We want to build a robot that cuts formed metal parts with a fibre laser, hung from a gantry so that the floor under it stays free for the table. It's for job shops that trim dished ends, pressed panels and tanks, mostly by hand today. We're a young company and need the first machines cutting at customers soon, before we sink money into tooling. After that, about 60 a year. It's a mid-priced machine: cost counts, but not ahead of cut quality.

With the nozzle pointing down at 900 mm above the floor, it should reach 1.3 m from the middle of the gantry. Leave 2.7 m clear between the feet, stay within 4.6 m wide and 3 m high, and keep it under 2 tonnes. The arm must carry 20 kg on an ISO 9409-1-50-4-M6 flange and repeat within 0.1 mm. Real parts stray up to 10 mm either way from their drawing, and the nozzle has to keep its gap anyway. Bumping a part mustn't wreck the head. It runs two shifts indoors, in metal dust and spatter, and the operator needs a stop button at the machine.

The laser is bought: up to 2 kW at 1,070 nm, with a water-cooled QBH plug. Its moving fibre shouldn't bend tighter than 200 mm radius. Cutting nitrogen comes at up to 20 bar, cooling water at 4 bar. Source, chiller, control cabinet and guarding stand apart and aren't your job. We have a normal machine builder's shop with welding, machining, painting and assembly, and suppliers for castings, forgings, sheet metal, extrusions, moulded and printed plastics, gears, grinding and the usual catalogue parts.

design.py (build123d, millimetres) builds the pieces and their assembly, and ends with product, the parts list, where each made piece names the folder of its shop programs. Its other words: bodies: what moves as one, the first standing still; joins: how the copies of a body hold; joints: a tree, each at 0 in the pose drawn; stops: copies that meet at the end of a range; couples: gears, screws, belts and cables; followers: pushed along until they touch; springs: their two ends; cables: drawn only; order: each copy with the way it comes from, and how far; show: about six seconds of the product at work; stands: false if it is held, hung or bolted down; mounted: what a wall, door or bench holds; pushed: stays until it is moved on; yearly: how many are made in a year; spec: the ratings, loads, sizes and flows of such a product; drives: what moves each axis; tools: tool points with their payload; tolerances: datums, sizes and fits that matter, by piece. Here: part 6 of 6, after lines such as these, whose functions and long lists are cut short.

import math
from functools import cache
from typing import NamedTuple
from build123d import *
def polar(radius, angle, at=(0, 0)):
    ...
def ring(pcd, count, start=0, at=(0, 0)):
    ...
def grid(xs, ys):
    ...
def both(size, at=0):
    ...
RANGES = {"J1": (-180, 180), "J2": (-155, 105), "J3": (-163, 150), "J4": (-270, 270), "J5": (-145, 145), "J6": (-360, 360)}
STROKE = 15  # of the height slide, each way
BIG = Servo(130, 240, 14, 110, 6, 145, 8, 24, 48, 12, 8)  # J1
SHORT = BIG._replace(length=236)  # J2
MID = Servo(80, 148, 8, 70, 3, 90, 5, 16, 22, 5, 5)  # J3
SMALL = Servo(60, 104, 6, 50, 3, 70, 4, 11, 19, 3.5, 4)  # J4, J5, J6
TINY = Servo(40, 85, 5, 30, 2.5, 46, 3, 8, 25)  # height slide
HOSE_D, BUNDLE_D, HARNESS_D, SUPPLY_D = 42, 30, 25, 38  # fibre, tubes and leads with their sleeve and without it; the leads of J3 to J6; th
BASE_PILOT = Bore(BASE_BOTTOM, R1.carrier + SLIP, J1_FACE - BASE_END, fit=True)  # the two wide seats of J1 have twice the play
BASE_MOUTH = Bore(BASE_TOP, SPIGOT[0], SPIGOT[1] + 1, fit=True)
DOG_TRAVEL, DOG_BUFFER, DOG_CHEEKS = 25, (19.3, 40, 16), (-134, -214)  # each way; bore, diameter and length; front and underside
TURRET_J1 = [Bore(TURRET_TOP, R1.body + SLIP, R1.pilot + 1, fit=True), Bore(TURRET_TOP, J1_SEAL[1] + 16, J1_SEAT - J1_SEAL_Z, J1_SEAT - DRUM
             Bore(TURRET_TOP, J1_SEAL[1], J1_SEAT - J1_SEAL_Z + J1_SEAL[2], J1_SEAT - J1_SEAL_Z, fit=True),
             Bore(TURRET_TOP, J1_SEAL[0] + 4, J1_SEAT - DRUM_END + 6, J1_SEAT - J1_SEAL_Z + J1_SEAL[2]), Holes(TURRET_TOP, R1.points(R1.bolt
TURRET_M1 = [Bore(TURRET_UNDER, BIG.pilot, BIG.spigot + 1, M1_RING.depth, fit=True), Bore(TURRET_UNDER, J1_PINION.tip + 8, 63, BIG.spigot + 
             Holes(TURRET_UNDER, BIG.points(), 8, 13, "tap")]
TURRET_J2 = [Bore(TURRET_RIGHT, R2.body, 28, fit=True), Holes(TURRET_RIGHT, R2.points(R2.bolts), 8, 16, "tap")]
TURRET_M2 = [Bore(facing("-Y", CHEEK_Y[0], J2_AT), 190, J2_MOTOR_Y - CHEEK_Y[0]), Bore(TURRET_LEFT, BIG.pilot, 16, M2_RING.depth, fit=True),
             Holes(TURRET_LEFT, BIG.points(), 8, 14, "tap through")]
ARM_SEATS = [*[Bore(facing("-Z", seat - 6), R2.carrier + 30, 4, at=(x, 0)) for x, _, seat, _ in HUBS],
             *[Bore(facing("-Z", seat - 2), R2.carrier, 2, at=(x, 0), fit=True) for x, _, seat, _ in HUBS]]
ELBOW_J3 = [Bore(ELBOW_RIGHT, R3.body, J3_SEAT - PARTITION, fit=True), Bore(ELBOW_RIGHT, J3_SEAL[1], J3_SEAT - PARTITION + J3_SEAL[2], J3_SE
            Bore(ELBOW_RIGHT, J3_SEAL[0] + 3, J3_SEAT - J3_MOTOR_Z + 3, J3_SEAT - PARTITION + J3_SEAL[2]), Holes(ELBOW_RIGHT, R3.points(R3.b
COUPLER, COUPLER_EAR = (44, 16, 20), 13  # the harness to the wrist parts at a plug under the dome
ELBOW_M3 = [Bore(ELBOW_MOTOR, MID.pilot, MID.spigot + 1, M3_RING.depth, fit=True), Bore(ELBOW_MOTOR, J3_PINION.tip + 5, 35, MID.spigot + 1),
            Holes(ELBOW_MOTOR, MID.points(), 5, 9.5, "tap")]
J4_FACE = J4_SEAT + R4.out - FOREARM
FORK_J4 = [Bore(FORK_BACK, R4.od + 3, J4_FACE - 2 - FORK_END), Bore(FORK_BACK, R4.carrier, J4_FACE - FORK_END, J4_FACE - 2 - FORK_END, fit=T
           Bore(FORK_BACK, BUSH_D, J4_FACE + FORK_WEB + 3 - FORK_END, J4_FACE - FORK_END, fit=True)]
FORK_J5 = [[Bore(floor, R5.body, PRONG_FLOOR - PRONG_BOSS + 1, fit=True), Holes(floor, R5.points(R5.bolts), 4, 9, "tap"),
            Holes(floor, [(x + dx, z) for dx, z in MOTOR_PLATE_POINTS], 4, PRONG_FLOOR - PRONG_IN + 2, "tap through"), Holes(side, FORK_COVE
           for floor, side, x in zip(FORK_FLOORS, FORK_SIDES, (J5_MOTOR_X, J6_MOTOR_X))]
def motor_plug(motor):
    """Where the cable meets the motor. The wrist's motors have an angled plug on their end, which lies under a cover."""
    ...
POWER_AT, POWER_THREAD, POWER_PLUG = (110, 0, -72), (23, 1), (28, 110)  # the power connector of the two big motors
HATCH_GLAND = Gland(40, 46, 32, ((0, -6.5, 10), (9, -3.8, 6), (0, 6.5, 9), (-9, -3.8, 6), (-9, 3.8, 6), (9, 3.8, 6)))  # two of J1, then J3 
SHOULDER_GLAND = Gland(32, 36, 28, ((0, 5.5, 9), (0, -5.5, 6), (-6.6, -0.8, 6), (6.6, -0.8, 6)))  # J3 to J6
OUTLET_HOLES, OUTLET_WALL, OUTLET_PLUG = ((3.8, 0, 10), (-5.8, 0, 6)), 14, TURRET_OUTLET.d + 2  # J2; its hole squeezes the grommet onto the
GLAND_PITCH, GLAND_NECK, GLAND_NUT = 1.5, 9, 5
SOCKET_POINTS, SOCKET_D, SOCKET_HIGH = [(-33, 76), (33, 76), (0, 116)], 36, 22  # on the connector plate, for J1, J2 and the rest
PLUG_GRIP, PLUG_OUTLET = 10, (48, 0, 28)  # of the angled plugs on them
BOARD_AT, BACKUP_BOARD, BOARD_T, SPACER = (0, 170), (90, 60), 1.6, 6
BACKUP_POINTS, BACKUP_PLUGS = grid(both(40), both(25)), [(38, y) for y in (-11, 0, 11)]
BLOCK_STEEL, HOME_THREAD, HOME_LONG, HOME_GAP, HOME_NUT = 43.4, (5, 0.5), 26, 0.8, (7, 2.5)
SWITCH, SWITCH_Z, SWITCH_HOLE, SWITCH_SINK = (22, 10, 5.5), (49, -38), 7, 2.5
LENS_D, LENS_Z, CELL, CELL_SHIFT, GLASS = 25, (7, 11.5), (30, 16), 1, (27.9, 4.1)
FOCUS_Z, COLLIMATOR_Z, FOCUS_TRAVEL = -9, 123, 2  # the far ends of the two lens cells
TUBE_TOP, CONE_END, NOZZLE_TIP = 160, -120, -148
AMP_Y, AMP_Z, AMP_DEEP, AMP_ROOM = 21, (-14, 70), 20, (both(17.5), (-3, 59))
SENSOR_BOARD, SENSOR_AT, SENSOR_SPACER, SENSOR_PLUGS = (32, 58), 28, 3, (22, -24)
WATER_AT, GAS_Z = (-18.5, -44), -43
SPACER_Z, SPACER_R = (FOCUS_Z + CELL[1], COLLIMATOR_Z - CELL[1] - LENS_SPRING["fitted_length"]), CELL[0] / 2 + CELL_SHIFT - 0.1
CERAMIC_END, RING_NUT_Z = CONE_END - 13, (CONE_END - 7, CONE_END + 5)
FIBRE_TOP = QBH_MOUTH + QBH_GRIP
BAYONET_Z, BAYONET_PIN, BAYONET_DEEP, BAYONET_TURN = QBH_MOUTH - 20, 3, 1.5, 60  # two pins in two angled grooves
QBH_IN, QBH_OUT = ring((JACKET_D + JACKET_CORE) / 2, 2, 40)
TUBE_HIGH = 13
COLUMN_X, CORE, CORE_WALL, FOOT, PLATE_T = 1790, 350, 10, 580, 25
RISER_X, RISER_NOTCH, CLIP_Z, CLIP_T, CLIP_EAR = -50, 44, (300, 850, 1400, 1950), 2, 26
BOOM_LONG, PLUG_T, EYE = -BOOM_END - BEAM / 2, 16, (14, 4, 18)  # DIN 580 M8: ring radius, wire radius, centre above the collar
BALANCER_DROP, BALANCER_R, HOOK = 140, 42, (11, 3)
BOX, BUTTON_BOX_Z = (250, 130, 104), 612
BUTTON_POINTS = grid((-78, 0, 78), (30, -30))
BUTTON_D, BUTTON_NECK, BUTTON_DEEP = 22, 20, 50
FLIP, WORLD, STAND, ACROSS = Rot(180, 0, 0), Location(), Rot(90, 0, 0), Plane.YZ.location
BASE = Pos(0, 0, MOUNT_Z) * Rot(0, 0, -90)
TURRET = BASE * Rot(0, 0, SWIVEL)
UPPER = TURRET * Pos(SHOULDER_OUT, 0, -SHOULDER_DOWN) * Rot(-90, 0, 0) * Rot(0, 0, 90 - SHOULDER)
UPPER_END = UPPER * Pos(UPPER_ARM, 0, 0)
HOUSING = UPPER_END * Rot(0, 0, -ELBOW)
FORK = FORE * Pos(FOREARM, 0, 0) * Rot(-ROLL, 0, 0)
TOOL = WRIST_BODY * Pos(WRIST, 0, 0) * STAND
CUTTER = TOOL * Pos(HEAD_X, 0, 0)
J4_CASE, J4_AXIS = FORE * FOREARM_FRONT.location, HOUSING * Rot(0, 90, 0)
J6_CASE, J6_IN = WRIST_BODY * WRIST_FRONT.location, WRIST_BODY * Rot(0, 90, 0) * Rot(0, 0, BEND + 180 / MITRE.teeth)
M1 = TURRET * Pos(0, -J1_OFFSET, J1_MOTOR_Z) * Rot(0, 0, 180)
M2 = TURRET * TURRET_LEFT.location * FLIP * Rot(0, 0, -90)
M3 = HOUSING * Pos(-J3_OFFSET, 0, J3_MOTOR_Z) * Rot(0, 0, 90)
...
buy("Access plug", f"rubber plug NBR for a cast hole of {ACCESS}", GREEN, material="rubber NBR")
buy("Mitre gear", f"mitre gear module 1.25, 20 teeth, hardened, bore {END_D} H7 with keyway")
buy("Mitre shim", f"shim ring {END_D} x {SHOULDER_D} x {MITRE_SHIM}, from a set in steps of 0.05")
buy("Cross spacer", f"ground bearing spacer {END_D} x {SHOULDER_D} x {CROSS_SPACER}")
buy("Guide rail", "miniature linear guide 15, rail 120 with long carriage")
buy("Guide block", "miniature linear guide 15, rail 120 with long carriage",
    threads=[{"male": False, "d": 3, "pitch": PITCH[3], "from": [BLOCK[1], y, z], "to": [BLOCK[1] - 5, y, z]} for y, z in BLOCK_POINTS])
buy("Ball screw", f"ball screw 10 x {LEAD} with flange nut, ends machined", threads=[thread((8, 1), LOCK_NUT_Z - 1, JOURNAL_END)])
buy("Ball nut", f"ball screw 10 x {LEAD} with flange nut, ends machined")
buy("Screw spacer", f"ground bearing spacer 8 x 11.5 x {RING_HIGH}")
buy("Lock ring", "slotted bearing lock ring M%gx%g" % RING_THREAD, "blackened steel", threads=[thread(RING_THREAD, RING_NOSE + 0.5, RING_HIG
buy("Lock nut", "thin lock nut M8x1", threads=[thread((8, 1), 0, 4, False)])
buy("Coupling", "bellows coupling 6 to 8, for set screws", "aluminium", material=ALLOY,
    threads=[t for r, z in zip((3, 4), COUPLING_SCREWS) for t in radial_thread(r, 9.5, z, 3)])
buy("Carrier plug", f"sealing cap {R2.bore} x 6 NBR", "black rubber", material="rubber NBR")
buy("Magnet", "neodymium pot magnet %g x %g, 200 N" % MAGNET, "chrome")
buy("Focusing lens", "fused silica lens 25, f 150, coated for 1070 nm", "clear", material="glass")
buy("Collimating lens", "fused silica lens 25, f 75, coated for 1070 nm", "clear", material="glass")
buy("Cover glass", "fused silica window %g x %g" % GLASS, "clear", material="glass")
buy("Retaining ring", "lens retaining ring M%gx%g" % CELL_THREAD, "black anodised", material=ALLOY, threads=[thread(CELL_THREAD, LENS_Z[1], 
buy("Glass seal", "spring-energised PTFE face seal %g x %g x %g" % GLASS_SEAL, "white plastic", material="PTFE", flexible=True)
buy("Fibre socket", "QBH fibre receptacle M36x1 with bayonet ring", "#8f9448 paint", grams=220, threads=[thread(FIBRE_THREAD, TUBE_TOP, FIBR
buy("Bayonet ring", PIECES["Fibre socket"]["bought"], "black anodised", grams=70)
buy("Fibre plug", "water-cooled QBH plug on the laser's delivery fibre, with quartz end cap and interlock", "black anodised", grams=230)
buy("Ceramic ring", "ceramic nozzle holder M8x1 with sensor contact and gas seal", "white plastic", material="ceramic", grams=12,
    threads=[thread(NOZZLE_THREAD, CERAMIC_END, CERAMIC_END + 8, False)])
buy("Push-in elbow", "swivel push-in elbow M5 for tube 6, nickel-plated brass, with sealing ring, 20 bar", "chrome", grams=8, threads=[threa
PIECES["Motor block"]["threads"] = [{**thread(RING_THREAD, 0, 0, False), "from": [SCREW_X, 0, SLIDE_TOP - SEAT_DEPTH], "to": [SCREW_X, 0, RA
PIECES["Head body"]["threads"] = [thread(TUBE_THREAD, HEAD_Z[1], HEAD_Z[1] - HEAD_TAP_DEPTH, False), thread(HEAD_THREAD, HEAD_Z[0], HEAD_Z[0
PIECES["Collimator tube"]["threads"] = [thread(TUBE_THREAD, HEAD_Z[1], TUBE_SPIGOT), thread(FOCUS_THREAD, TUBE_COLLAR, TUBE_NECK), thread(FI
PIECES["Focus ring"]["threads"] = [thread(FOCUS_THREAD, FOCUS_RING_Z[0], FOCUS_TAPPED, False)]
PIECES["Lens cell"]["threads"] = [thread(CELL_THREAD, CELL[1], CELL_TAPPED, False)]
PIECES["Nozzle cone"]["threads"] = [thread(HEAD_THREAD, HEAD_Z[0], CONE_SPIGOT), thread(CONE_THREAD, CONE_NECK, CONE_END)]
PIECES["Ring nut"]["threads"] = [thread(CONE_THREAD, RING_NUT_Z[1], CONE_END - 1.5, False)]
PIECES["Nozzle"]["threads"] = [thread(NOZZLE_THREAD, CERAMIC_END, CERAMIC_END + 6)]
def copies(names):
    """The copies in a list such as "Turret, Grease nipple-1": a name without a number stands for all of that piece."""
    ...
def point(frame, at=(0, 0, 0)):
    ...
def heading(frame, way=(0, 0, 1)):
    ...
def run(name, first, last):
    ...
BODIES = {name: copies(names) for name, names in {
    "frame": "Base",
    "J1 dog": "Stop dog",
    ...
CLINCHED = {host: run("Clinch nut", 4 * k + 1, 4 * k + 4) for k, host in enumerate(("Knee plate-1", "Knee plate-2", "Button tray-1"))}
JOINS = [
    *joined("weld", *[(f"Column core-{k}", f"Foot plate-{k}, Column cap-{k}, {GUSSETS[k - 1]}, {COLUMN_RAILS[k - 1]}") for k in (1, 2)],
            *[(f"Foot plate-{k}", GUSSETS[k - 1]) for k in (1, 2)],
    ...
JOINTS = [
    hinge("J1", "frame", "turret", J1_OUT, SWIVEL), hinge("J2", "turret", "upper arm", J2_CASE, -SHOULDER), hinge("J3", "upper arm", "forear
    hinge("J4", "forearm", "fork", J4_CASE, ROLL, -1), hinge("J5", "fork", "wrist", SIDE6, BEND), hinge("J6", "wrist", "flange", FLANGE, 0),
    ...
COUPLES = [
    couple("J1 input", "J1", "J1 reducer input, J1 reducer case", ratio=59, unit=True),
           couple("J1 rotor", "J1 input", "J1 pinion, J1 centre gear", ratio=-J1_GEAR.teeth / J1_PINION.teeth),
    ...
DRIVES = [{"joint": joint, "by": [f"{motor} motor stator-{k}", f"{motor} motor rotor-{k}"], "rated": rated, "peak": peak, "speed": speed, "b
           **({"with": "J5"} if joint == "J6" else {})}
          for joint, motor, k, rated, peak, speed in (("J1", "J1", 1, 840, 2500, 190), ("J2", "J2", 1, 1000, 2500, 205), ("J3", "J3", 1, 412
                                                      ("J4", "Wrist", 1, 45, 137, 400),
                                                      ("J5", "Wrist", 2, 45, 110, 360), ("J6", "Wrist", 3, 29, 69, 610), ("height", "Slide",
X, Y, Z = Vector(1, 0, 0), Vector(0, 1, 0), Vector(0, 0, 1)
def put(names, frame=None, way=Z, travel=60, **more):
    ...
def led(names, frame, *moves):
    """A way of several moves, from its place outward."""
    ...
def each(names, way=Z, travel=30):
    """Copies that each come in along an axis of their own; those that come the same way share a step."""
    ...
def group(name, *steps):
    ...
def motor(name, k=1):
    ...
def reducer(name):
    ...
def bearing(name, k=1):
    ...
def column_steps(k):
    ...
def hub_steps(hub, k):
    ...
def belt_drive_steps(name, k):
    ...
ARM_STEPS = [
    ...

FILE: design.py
    group("J4 shaft", put(reducer("J4")), put("J4 shaft hub", J4_AXIS, -Z), each("J4 hub screw"), put("J4 shaft", J4_AXIS, -Z)),
    group("forearm", put("Forearm"), put("J4 seal", J4_AXIS, -Z), put("@J4 shaft", J4_AXIS, Z, 360), each("J4 case screw"),
          put("J4 gear", J4_AXIS, -Z), put(bearing("J4"), J4_AXIS, -Z)),  # both are drawn on by a bolt through the hollow shaft
    put("@forearm", HOUSING, X), each("Forearm screw"),
    group("fork", put("Wrist fork"), put("Liner bush", FORK, X, 380), put("Cable liner", FORK, -X), each("Liner mouth-2", Z, 380)), put("@fork", FORK, X, 400), each("J4 carrier screw"),
    put("Access plug", FORK, X, 20), led("Liner mouth-1", HOUSING, (-60, 0, 0), (0, 55, 0), (0, 0, -160)),
    put("Wrist body", FORK, X, 130), each(run("Plug screw", 7, 8)), put(reducer("J5"), SIDE5, Z, 70), each("J5 case screw"), each("J5 carrier screw"),
    group("J6 reducer", put(reducer("J6")), put(bearing("J6"), J6_IN, -Z), each("Mitre shim-1", -Z), hub_steps("Mitre gear-1", 7)),
    put("@J6 reducer", J6_CASE, Z, 80), each("J6 case screw"),
    group("trunnion", put("Trunnion"), put(bearing("Cross", 1), SIDE6, -Z), put("Cross spacer", SIDE6), put(bearing("Cross", 2), SIDE6), put("Cross shaft", SIDE6),
          each("Mitre shim-2", -Z), hub_steps("Mitre gear-2", 6)),
    put("@trunnion", SIDE6, Z, 90), each("Trunnion screw"),
    group("bearing cap", put("Bearing cap"), put(bearing("Prong"), SIDE6, -Z)), put("@bearing cap", SIDE6), each("Bearing cap screw"),
    belt_drive_steps("J5", 1), belt_drive_steps("J6", 2), each("Cover gasket"), each("Wrist cover"), each("Wrist cover screw"),
    put("Tool flange", FLANGE), each("Flange screw"), put("Flange dowel", FLANGE),  # a light fit; carrier and slide shut it in
    group("connector plate", put("Connector plate"), each("Power socket, Panel socket", -Z), each("Socket nut"), each("Earth lug-1"), each("Earth screw-1"),
          each("Backup spacer"), put("Backup board", BACKUP_AT), each("Backup board screw")),
    put("@connector plate", CONNECTORS), each("Connector plate screw"),
    group("hatch", put("Hatch plate"), put("Hatch gland", HATCH_AT), put("Hatch gland nut", HATCH_AT, -Z)),
    led("@hatch", HATCH_AT, (0, 0, 10), (0, 200, 0)), each("Hatch screw with thread lock"),
    group("shoulder cover", put("Shoulder cover"), put("Shoulder gland", UPPER), put("Shoulder gland nut", UPPER, -Z)),
    put("@shoulder cover", UPPER), put("Elbow hub cover", UPPER), each("Arm cover screw"),
    put("Dome", HOUSING, -Z), each("Dome screw"), each("Purge screw, Plug screw-6"),
]
SLIDE_STEPS = [
    put("Slide body"), put("Guide rail, Guide block", TOOL, X), each("Rail screw-1, Rail screw-3"),
               put("Rail screw-2", TOOL, X, aside={"Guide block-1": heading(TOOL, (0, 0, 29))}),
    put("Switch nut-2", TOOL, X), put("Home switch", HOME_SWITCH), each("Switch nut-1"),
    group("stop post", put("Stop post"), each("Slide buffer-1")), put("@stop post", TOOL, X), each("Stop post screw"),
    group("carriage", put("Slide carriage"), each("Seat dowel"), put("Ball screw, Ball nut", TOOL), each("Ball nut screw")), put("@carriage", TOOL, X),
               each("Carriage screw"),
    group("motor block", put("Motor block"), each("Slide buffer-2", -Z), put(bearing("Screw", 1), TOOL, Z, 70), put(bearing("Screw", 2), TOOL, Z, 70),
          put("Lock ring", TOOL)),
    put("@motor block", TOOL, Z, 80), each("Motor block screw"),
    put("Screw spacer", TOOL), put("Lock nut", TOOL), put("Coupling", TOOL), put(motor("Slide"), TOOL), each("Slide motor screw"), put("Coupling screw", TOOL, X),
               each("Earth lug-2"), each("Earth screw-2"), each("Hose clamp-1"), put("Window plug", TOOL, X),
]
HEAD_STEPS = [
    put("Head body"), put("Breakaway plate", BREAKAWAY), each("Breakaway screw"),
    *[group(f"lens cell {k}", put(f"Lens cell-{k}"), put(lens, CELLS[k - 1]), each(f"Retaining ring-{k}")) for k, lens in ((1, "Focusing lens"), (2, "Collimating lens"))],
    put("@lens cell 1", TOOL, Z, 100), each("Centring screw"), put("Lens spacer", TOOL, Z, 90), put("Lens spring", TOOL),
    group("collimator", put("Collimator tube"), put("@lens cell 2", TOOL, -Z), each("Focus pin"), put("Focus ring", TOOL, Z, 80), each("Focus lock screw"),
          each("Cover glass-2"), put("Fibre socket, Bayonet ring", TOOL)),
    put("@collimator", TOOL),
    group("drawer", put("Glass drawer"), each("Cover glass-1", -Z), put("Glass seal", TOOL, -Z), put("Drawer knob", TOOL, X)), put("@drawer", TOOL, X), each("Drawer screw"),
    put("Cone O-ring", TOOL, -Z), put("Nozzle cone", TOOL, -Z), put("Ceramic ring", TOOL, -Z), put("Ring nut", TOOL, -Z), put("Nozzle", TOOL, -Z),
    each("Sensor spacer"), put("Sensor board", SENSOR_FACE), each("Sensor board screw"),
    group("amplifier box", put("Amplifier box"), each("Lead grommet, Coax grommet"), each("Probe screw")), put("@amplifier box", TOOL, X), each("Amplifier screw"), each("Push-in elbow"),
              each("Earth lug-3"), each("Earth screw-3"),
]
ORDER = [step for batch in [
    column_steps(1), column_steps(2), put("@column 1"), put("@column 2", WORLD), each("Bundle clip, Supply clip"), each("Clip screw"), each("Levelling screw"),
                            each("Anchor stud", Z, 80), each("Anchor washer", Z, 60), each("Anchor nut", Z, 60),
    group("beam", put("Beam core"), each("Beam pad", -Z), each("Beam end"), each(run("Cladding rail", 15, 16), X), put("Mounting plate", WORLD, -Z),
          each("Mount rib", X), each("Fascia hanger", -Y)),
    put("@beam", WORLD), each("Beam screw"), put("Mount dowel", WORLD, -Z),
    group("arm", *ARM_STEPS), put("@arm", WORLD, -Z, 200),
                            *[led(f"Mount screw-{k}", BASE, (0, 0, -60), (0, 3 * y, 0)) for k, (_, y) in enumerate(grid(both(1), both(-140)), 1)],
    each(run("Hose clamp", 2, 3)), each("Supply clamp"), each("Supply plug"),
    put("Adapter", TOOL, X), each("Adapter screw"), each("Slide dowel"), group("slide", *SLIDE_STEPS), put("@slide", TOOL, X), each("Slide screw"),
    put("Slide cover", TOOL, X), each("Slide cover screw"), put("Slide wiper", TOOL, X),
    group("seat", put("Head seat"), each("Seat ball, Magnet, Breakaway switch"), each("Switch screw")), put("@seat", TOOL, X), each("Seat screw"),
    group("head", *HEAD_STEPS), put("@head", TOOL, X), each("Tether eye"), each("Tether screw"), put("Fibre plug", TOOL, Z, 70, turn={"at": point(CUTTER), "axis": heading(TOOL), "angle": -BAYONET_TURN}),
    group("boom", put("Boom flange"), put("Boom", BOOM_AT), put("Boom plug", BOOM_AT)), put("@boom", BOOM_AT), each("Boom screw"),
    *[led(f"Column panel-{k}", at, (0, 0, 40), (0, -200, 0)) for k, at in enumerate(AT["Column panel"], 1)],
    each("Side panel-1, Side panel-3"), led("Side panel-2", WORLD, (-20, 0, 0), (0, -500, 0)), led("Slotted panel", WORLD, (120, 0, 0), (0, -500, 0)),
                            put("Raised panel", WORLD, -X), each("Panel screw"),
    each("Outer fascia", -X, 260), group("front fascia", put("Front fascia"), put("Edge trim", WORLD, -Z)), put("@front fascia", WORLD, -Y, 780),
                            put("Rear fascia", WORLD, Y, 380), each("Fascia screw"),
    *[group(f"corner {k}", put(f"Corner wrap-{k}"), each(f"Corner face-{2 * k - 1}"), each(f"Corner face-{2 * k}", -Z))
      + put(f"@corner {k}", CORNERS[k - 1], X, 680) for k in (1, 2)],
    each("Corner screw"), *[group(f"knee {k}", put(f"Knee plate-{k}"), each(CLINCHED[f"Knee plate-{k}"])) + put(f"@knee {k}", CORNERS[k - 1] * KNEE, -Y)
                            for k in (1, 2)], each("Knee screw"),
    put("Eye bolt", BOOM_AT), led("Balancer", WORLD, (0, 0, EYE[1]), (-60, 0, 0)), put("Cord clamp", WORLD, -Z),
    group("button post", put("Post foot"), put("Post", WORLD), each("Post rib", X), group("button tray", put("Button tray"), each(CLINCHED["Button tray-1"])),
          put("@button tray", WORLD), put("Cord grip", WORLD), put("Foot bush", WORLD, -Z),
          group("button lid", put("Button lid"), put("Stop button, Push button", WORLD), each("Contact block", -Z)), put("@button lid", WORLD, Z, 120),
          each("Lid screw")),
    put("@button post", WORLD, -Y), each("Post stud"), each("Post washer"), each("Post nut"),
] for step in batch]


def leg(body, frame, *points):
    return [(body, Vector(*point(frame, p))) for p in points]


def laid(points, lane=(0, 0)):
    """The points of one cable that runs in a lane beside the middle of a harness."""
    side, out = Vector(0.6, 0, 0.8), []
    for (_, before), (body, here), (_, after) in zip(points[:1] + points, points, points[1:] + points[-1:]):
        way = (after - before).normalized()
        side = (side - way * side.dot(way)).normalized()
        out.append((body, here + side * lane[0] + way.cross(side) * lane[1]))
    return out


def cable(d, points, finish="black rubber"):
    def way(before, here, after):
        return sum(((b - a) / (b - a).length ** 2 for a, b in ((before, here), (here, after)) if a != b), Vector()).normalized()
    places = [p for _, p in points]
    ways = map(way, places[:1] + places, places, places[1:] + places[-1:])
    return {"d": d, "finish": finish, "through": [[body, [round(v, 1) for v in p], [round(v, 3) for v in w]] for (body, p), w in zip(points, ways)]}


def plug(body, frame, motor, out):
    x, y, z = motor_plug(motor)
    return leg(body, frame, (x + out, y, z), (x, y, z))


def power_plug(k):
    return leg("turret", AT["Power plug"][k], (0, 0, -POWER_PLUG[1] - 8), (0, 0, -POWER_PLUG[1]))


J1_WAY = leg("frame", BASE, (-230, 0, -84), (-120, 0, -80), (-50, 0, -84), (-10, 0, -114), (0, 0, -160), (0, 0, -230)) + leg("turret", TURRET, (0, 0, -295), (0, 0, -312))
HATCH_WAY = leg("turret", TURRET, (-12, -4, -346))
J2_WAY = (leg("turret", TURRET, (-142, 11, -359), (-146, 68, -310)) + leg("turret", HARNESS_CLAMP, (14, 0, 0), (-14, 0, 0))
          + leg("turret", TURRET, (-45, 185, -270), (25, 255, -300), (105, 305, -385), (142, 285, -450)))
ARM_WAY = (leg("upper arm", UPPER, (22, 0, 156), (90, 0, 142), (250, 0, 154), (500, 0, 161), (650, 0, 168)) + leg("upper arm", ELBOW_CLAMP, (-14, 0, 0), (14, 0, 0))
           + leg("upper arm", UPPER_END, (-14, 0, 160)))
J3_WAY = leg("upper arm", UPPER_END, (0, 0, 128), (0, 0, 105), (0, 0, 60)) + leg("forearm", HOUSING, (0, 0, 26), (0, 0, 12))
TO_COUPLER = leg("forearm", HOUSING, (-3, -7, -12), (-12, -30, -22), (-11, -54, -7)) + leg("forearm", COUPLER_AT, *[(x, 0, COUPLER[2] / 2) for x in (-COUPLER[0] / 2, -15)])
SERVICE_LOOP = [(72, -62, -12), (66, -62, -48), (38, -60, -62), (14, -55, -44), (28, -42, -18), (62, -26, -4), (88, -5, 0)]  # slack for the twist of J4
J4_WAY = (leg("forearm", COUPLER_AT, *[(x, 0, COUPLER[2] / 2) for x in (15, COUPLER[0] / 2)]) + leg("forearm", HOUSING, *SERVICE_LOOP, (108, 0, 0), (118, 0, 0), (200, 0, 0))
          + leg("fork", FORK, (-420, 0, 0), (J4_FACE + 16, 0, 0), (J4_FACE + 26, 0, 0)))
TO_OUTLET = leg("turret", TURRET, (7, 9, -350), (42, 14, -368), (70, -6, -347))
SOCKETS = [leg("frame", CONNECTORS, (*p, -24), (*p, -44)) for p in SOCKET_POINTS]


def through_hatch(k, lane):
    return laid(J1_WAY + HATCH_WAY, lane) + leg("turret", HATCH_GLAND_AT, *[(*HATCH_GLAND.holes[k][:2], z) for z in (-GLAND_NECK - 4, 8, HATCH_GLAND.high - 6, HATCH_GLAND.high + 4)])


def through_outlet(k, lane):
    x, y, _ = OUTLET_HOLES[k]
    return laid(J1_WAY, lane) + laid(TO_OUTLET, (x, y)) + leg("turret", OUTLET_GROMMET, *[(x, y, z) for z in (-6, 2, OUTLET_WALL + 4, 50)])


def to_elbow(k, lane, onward=()):
    """The lead of J3, J4, J5 or J6."""
    gland = leg("upper arm", SHOULDER_GLAND_AT, *[(*SHOULDER_GLAND.holes[k][:2], z) for z in (SHOULDER_GLAND.high + 4, 8, -GLAND_NECK - 4)])
    return SOCKETS[2] + through_hatch(k + 2, lane) + laid(J2_WAY, lane) + gland + laid(ARM_WAY + J3_WAY + list(onward), lane)


SUPPLY_Y, TREFOIL = CORE / 2 + CLIP_T + SUPPLY_D / 2, ring(20, 3, 210)[::-1]
CLAMPED_SUPPLY = [leg("frame", clamp, (-14, 0, 0), (14, 0, 0)) for clamp in SUPPLY_CLAMPS]
SUPPLY_WAY = (CLAMPED_SUPPLY[0] + leg("frame", WORLD, (135, 205, 2234), (205, 165, 2243), (320, 142, 2260)) + sum(CLAMPED_SUPPLY[1:], [])
              + leg("frame", FEET[1], (-175, 186, 2246), (-75, SUPPLY_Y, 2160), *[(RISER_X, SUPPLY_Y, z) for z in (2020, *CLIP_Z[::-1], 0)]))
PLUG_BENDS = [[(10, 380, 2260), (39, 375, 2274), (79, 356, 2270), (100, 329, 2251), (104, 302, 2236)],
              [(86, 380, 2219), (107, 375, 2220), (127, 357, 2223), (133, 323, 2228), (128, 305, 2229)],
              [(53, 380, 2179), (75, 376, 2181), (101, 359, 2191), (114, 330, 2205), (114, 307, 2212)]]
RISER_Y = CORE / 2 + CLIP_T + BUNDLE_D / 2
RISER = leg("frame", COLUMNS[0], *[(RISER_X, RISER_Y, z) for z in (BUNDLE_D / 2, *CLIP_Z, 2020)], (15, RISER_Y, 2180), (175, RISER_Y, 2247), (340, 182, 2268), (480, 148, 2290))
TO_TOOL = (RISER[-1:] + [at for clamp in PORTAL_CLAMPS for at in leg("frame", clamp, (-14, 0, 0), (14, 0, 0))]
           + leg("frame", WORLD, (-425, -138, 2258), (-315, -145, 2200), (-225, -168, 2178), (-145, -215, 2200), (-95, -275, 2275),
               (-65, -340, 2390), (-5, -420, 2465), (70, -490, 2400),
            (115, -505, 2250), (155, -460, 2040), (200, -355, 1805), (245, -240, 1605), (315, -100, 1315), (325, -95, 1015), (255, -275, 900),
               (210, -440, 1045), (180, -515, 1230), (110, -580, 1390), point(HOSE_TOP))
           + leg("forearm", WORLD, (-105, -805, 1340), (-145, -865, 1120), (-145, -940, 950), (-100, -1025, 905))
           + leg("flange", CUTTER, (-245, -240, -165), (-170, -165, -60), (-135, -75, 45)) + leg("flange", HOSE_CLAMP, (-14, 0, 0), (14, 0, 0)))
HOSE = TO_TOOL + leg("head", CUTTER, (-105, 155, 125), (-85, 245, 190), (-75, 260, 290), (-55, 200, 385), (-5, 65, 405), (0, 5, FIBRE_TOP + 35), (0, 0, FIBRE_TOP))
EARTH = "green and yellow plastic"
BRANCH, BESIDE = FIBRE_TOP + 30, FIBRE_TOP - 2  # tubes and leads leave the hose, and run down beside the plug
TUBING, TUBE_BEND, PUSHED_IN = "#23272e plastic", 20, FIBRE_TOP - 14
TUBE_LANES = [(WATER_AT[0], 1), (WATER_AT[0], -1), (0, 1)]  # water from the plug, water back, gas
U_BEND = [(0, PUSHED_IN), *[polar(TUBE_BEND, angle, (TUBE_BEND, FIBRE_TOP + 6)) for angle in range(180, -1, -30)], (2 * TUBE_BEND, PUSHED_IN)]
TUBE_STARTS = [[(QBH_OUT[0], QBH_OUT[1] + y, z) for y, z in U_BEND], *[[(x / 2, 12 * side, BRANCH), (0.7 * x, 25 * side, BESIDE)] for x, side in TUBE_LANES[1:]]]
# Supplies, all from the controller's cabinet, which is left out:
#   200 V three-phase from seven servo drivers, peak 45 A (J1, J2), 22 A (J3), 7 A (J4, J5, J6), 3 A (slide);
#   24 V 4 A from the brake outputs; 5 V 1 A for the encoders; 24 V 0.5 A for sensor and buttons.
#   J1 and J2 (up to 20 A rated) each have a 70 A socket, a power cable of 4 x 2.5 mm2 and a cable for brake and encoder. J3 (4 x 1.5 mm2) and J4 to J6 (4 x 0.34 mm2)
#   each have one lead (phases, earth, brake pair, screened pairs for the encoder's 5 V, data and backup) from the third socket; the slide's comes through the hose.
#   The leads of J3 to J6 have no jacket: they are loose, greased ETFE cores in a braided sleeve, potted where a gland grips them. Those of the wrist
#   are 4.5 across in a sleeve of 6, fill a quarter of the liner, and take the twist of J4 on 0.7 m.
#   The harness is threaded with bare crimp contacts, which then latch into their plugs. It parts for the forearm at the coupler under the dome.
#   The backup board has a lead to each socket, and keeps the turn counters of J1 to J6 alive from two 3.6 V lithium cells, each behind a fuse and a diode.
#   The slide finds its zero at its home switch, which takes 24 V through the hose; it never runs against a buffer for that.
#   The gap sensor's board takes 24 V and a 100 kHz carrier through the hose, and returns the carrier, divided by the nozzle's capacitance, to the height controller.
#   The two breakaway switches take 24 V through the hose and feed the safety relay's two channels: a lifted head stops beam, gas and drives.
#   The buttons go to the controller's inputs; the stop button's two contacts open the safety relay, which cuts all drivers and the laser.
#   Hose, supply cables and button cable come up from a duct in the floor. Fuses and the guard round the cell belong to the cabinet and the site.
#   The hose also carries the fibre, the cutting gas and the water, which cools first the fibre's plug and then the head.
#   Earth wires bond the base to the first socket, and slide and head to the hose.
CABLES = [
    *[cable(d, leg("frame", at * Pos(PLUG_OUTLET), (-4, 0, 0)) + leg("frame", WORLD, *bend) + laid(SUPPLY_WAY, lane))
      for d, at, bend, lane in zip((16, 16, 18), SUPPLY_PLUGS, PLUG_BENDS, TREFOIL)],
    cable(10, SOCKETS[0] + through_hatch(0, (-5, -12)) + leg("turret", TURRET, (-142, -15, -382), (-140, -42, -448), (-122, -48, -510), (-110, -93, -539)) + power_plug(0)),
    cable(6, SOCKETS[0] + through_hatch(1, (5, -12)) + leg("turret", TURRET, (-124, -16, -400), (-94, -52, -466), (-92, -104, -510)) + plug("turret", M1, BIG, 8)),
    cable(10, SOCKETS[1] + through_outlet(0, (12, 4)) + leg("turret", TURRET, (80, -235, -342), (115, -272, -350)) + power_plug(1)),
    cable(6, SOCKETS[1] + through_outlet(1, (11, -5)) + leg("turret", TURRET, (88, -170, -355), (122, -212, -372)) + plug("turret", M2, SHORT, 6)),
    cable(9, to_elbow(0, (0, 7.5)) + leg("forearm", HOUSING, (0, 20, -20), (-12, 62, -62), (-44, 74, -96)) + plug("forearm", M3, MID, 8)),
    cable(6, to_elbow(1, (0, -5.5)) + plug("forearm", M4, SMALL, 10)),
    *[cable(6, to_elbow(k, (lane, 0), TO_COUPLER)) for k, lane in enumerate(both(3.2), 2)],
    cable(6, laid(J4_WAY, (-3.2, 0)) + leg("fork", FORK, (-268, -8, 22), (-245, -20, 39), (-200, -28, 39), (-164, -37, 35), (-152, -52, 23)) + plug("fork", M5, SMALL, 4)),
    cable(6, laid(J4_WAY, (3.2, 0)) + leg("fork", FORK, (-268, 10, 0), (-258, 36, 0), (-250, 51, 0)) + plug("fork", M6, SMALL, 5)),
    *[cable(3, socket + leg("frame", BACKUP_AT, (x - 15, y + 35, 42), (x, y, 18), (x, y, BOARD_T))) for socket, (x, y) in zip(SOCKETS, BACKUP_PLUGS)],
    cable(3, SOCKETS[0] + leg("frame", CONNECTORS, (-46, 84, -56), (-56, 92, -42), (-52, 99, -18)) + leg("frame", AT["Earth lug"][0], (20, 0, 3.5), (13, 0, 2.2)), EARTH),
    cable(3, laid(RISER[:-1] + TO_TOOL, (-8, 0)) + leg("flange", TOOL, (-15, 54, 112), (-17, 54, 88), (-7, 38, 78))
          + leg("flange", AT["Earth lug"][1], (24, 0, 3), (13, 0, 2.2)), EARTH),
    *[cable(3, laid(RISER[:-1] + TO_TOOL, (0, lane)) + leg("flange", TOOL, (-8, 62, 118 + lane), (20, 76, 106 + lane))
            + leg("head", switch, (48, 12, -14), (SWITCH_HOLE + 12, 0, 3), (SWITCH_HOLE, 0, 3))) for switch, lane in zip(AT["Breakaway switch"], (8, -8))],
    cable(3, laid(RISER[:-1] + TO_TOOL, (-6, -6)) + leg("flange", TOOL, (-12, 60, 104), (-8, 66, 56))
          + leg("flange", HOME_SWITCH, (-12, -8, HOME_LONG + 20), (0, 0, HOME_LONG + 6), (0, 0, HOME_LONG))),
    cable(2, leg("head", AT["Tether eye"][0], (13, 0, 2.2), (30, 0, 2.2), (44, -2, 3), (53, 4, 2)) + leg("head", AT["Tether eye"][1], (26, -3, 2.2), (13, 0, 2.2)), "steel"),  # it catches the head
    cable(BUNDLE_D, RISER),
    cable(3, leg("head", CUTTER, (8, -10, BRANCH), (13, -21, BESIDE), (16, -27, 190), (16, -27, 100)) + leg("head", AT["Earth lug"][2], (28, 0, 3), (13, 0, 2.2)), EARTH),
    cable(HOSE_D, HOSE),  # fibre and tubes inside it are drawn only where they leave it
    cable(2, leg("frame", EYE_AT, (0, 0, -BALANCER_DROP - 68))
          + leg("frame", HOSE_TOP, (0, 0, 140), (0, 0, 105), *[(0, *polar(HOSE_D / 2 + 1.5, a)) for a in range(0, -181, -45)], (0, -2, 105), (0, -2, 132)), "steel"),  # the balancer's cord is slung round the hose
    cable(5, laid(RISER[:-1] + TO_TOOL, (8, 0)) + leg("flange", TOOL, (-15, 52, 140), (-17, 40, 170), (-9, 14, 181)) + plug("flange", M7, TINY, 20)),
    cable(4, leg("head", CUTTER, (12, 0, BRANCH), (25, 0, BESIDE), (32, 0, 195), (35, 0, 120), (35, 0, AMP_Z[1] + 4), (35, 0, AMP_ROOM[1][1] + 2))
          + leg("head", SENSOR_FACE, (0, SENSOR_PLUGS[0], SENSOR_SPACER + BOARD_T))),
    cable(2, leg("head", SENSOR_FACE, (0, SENSOR_PLUGS[1], SENSOR_SPACER + BOARD_T)) + leg("head", AT["Coax grommet"][0], (0, 0, -8), (0, 0, -2), (0, 0, 6))
          + leg("head", CUTTER, (34, 33, -6), (22, 30, -60), (8, 19, CONE_END), (2, 7.5, CERAMIC_END + 3))),
    cable(6, leg("head", CUTTER, (*QBH_IN, BRANCH), (*QBH_IN, PUSHED_IN)), TUBING),
    *[cable(6, leg("head", CUTTER, *start, (x, 33 * side, 190), (x, 36 * side, 120))
            + leg("head", elbow, (34, 0, TUBE_HIGH), (12, 0, TUBE_HIGH)), TUBING)
      for elbow, start, (x, side) in zip(AT["Push-in elbow"], TUBE_STARTS, TUBE_LANES)],
    cable(10, leg("frame", POST_BASE, (0, 0, 0), (0, 0, 300), (0, 0, BUTTON_BOX_Z - 40), (0, 0, BUTTON_BOX_Z + 8))),
    *[cable(3, leg("frame", BUTTON_BOX, (0, 0, 8), (x / 8, y / 8, 22), (x * 7 / 8, y * 7 / 8, 36), (x, y, BOX[2] - BUTTON_DEEP))) for x, y in BUTTON_POINTS],
]
CONTOUR = [(-7, -11, 22, 15, 32, 14), (1, -2, 11, 19, 35, 8), (4, 14, -4, 10, 36, -10), (-4, 29, -12, -16, 40, -37),  # J1 to J6: the nozzle trims a dished end, square to its skin
           (-19, 33, -11, -43, 40, -46), (-28, 21, -4, -34, 33, -22), (-26, 4, 10, -13, 35, 1), (-18, -9, 22, 2, 35, 11)]


def move(angles, height, seconds, **more):
    return {"move": {**dict(zip(RANGES, angles)), "height": height}, "seconds": seconds, **more}


def band(bore, size):
    """The tolerance of a seat, by a point on its skin."""
    return {"at": point(bore.face.location, (bore.at[0] + bore.d / 2, bore.at[1], -(bore.start + bore.depth) / 2)), "size": size, "ra": 1.6}

SEATS = {"Base": [BASE_PILOT, BASE_MOUTH], "Turret": [TURRET_J1[0], TURRET_J2[0], TURRET_M1[0], TURRET_M2[1]], "Upper arm": ARM_SEATS[2:],
         "Elbow housing": [ELBOW_J3[0], ELBOW_M3[0]], "Wrist fork": [FORK_J5[0][0], FORK_J5[1][0], FORK_J4[1]]}
MOUTHS = [point(elbow, (12, 0, TUBE_HIGH)) for elbow in AT["Push-in elbow"]]
product = {
    "name": "Gantry-mounted 3D fibre laser cutting robot",
    "yearly": 60,
    "pieces": PIECES, "bodies": BODIES, "joins": JOINS, "joints": JOINTS, "couples": COUPLES, "drives": DRIVES, "cables": CABLES, "order": ORDER,
    "stops": [stop for k, side in enumerate((-1, 1), 1) for stop in (
        {"joint": "height", "at": side * STROKE, "between": ["Ball nut-1" if side > 0 else "Slide carriage-1", f"Slide buffer-{k}"]},
        {"joint": "J1 dog", "at": side * DOG_TRAVEL, "between": ["Stop dog-1", f"Dog buffer-{k}"]},
        {"joint": "collimator", "at": side * FOCUS_TRAVEL, "between": ["Focus pin-1", "Collimator tube-1"]})],
    "followers": [{"joint": "J1 dog", "between": ["Stop dog-1", "Turret-1"], "pushed": True},
                  {"joint": "collimator", "between": ["Focus pin-1", "Focus ring-1"], "toward": 1}],
    "springs": [{"copy": "Lens spring-1", "from": ["head", point(CUTTER, (0, 0, SPACER_Z[1]))], "to": ["collimator", point(CELLS[1], (0, 0, CELL[1]))]}],
    "tools": [{"on": "Tool flange-1", "at": point(FLANGE), "payload_kg": 20}],
    "show": [move(CONTOUR[0], STROKE, 1), move(CONTOUR[0], -STROKE / 2, 0.3), *[move(angles, -STROKE / 2, 0.5, steady=True) for angles in CONTOUR[1:] + CONTOUR[:1]],
             move(CONTOUR[0], STROKE, 0.3), move([0] * 6, 0, 1)],
    "stands": False, "mounted": copies("Foot plate, Anchor stud, Post foot, Post stud"),
    "tolerances": {name: {"features": [band(bore, "H8" if bore is BASE_MOUTH else "H7") for bore in bores]} for name, bores in SEATS.items()},
    "spec": {"grams": 1_750_000,  # the arm's 230 kg, and an estimate for tool and portal
             "mates": [["Tool flange-1", "PCD 50"]],
             "flows": [{"of": "water", "bar": 4, "in": point(CUTTER, (*QBH_IN, PUSHED_IN)), "out": point(CUTTER, (*QBH_OUT, PUSHED_IN)), "bore": 2.5},
                       {"of": "water", "bar": 4, "in": MOUTHS[0], "out": MOUTHS[1], "bore": 2.5},
                       {"of": "nitrogen", "bar": 20, "in": MOUTHS[2], "out": point(CUTTER, (0, 0, NOZZLE_TIP + 1)), "bore": 1.5}]},
}
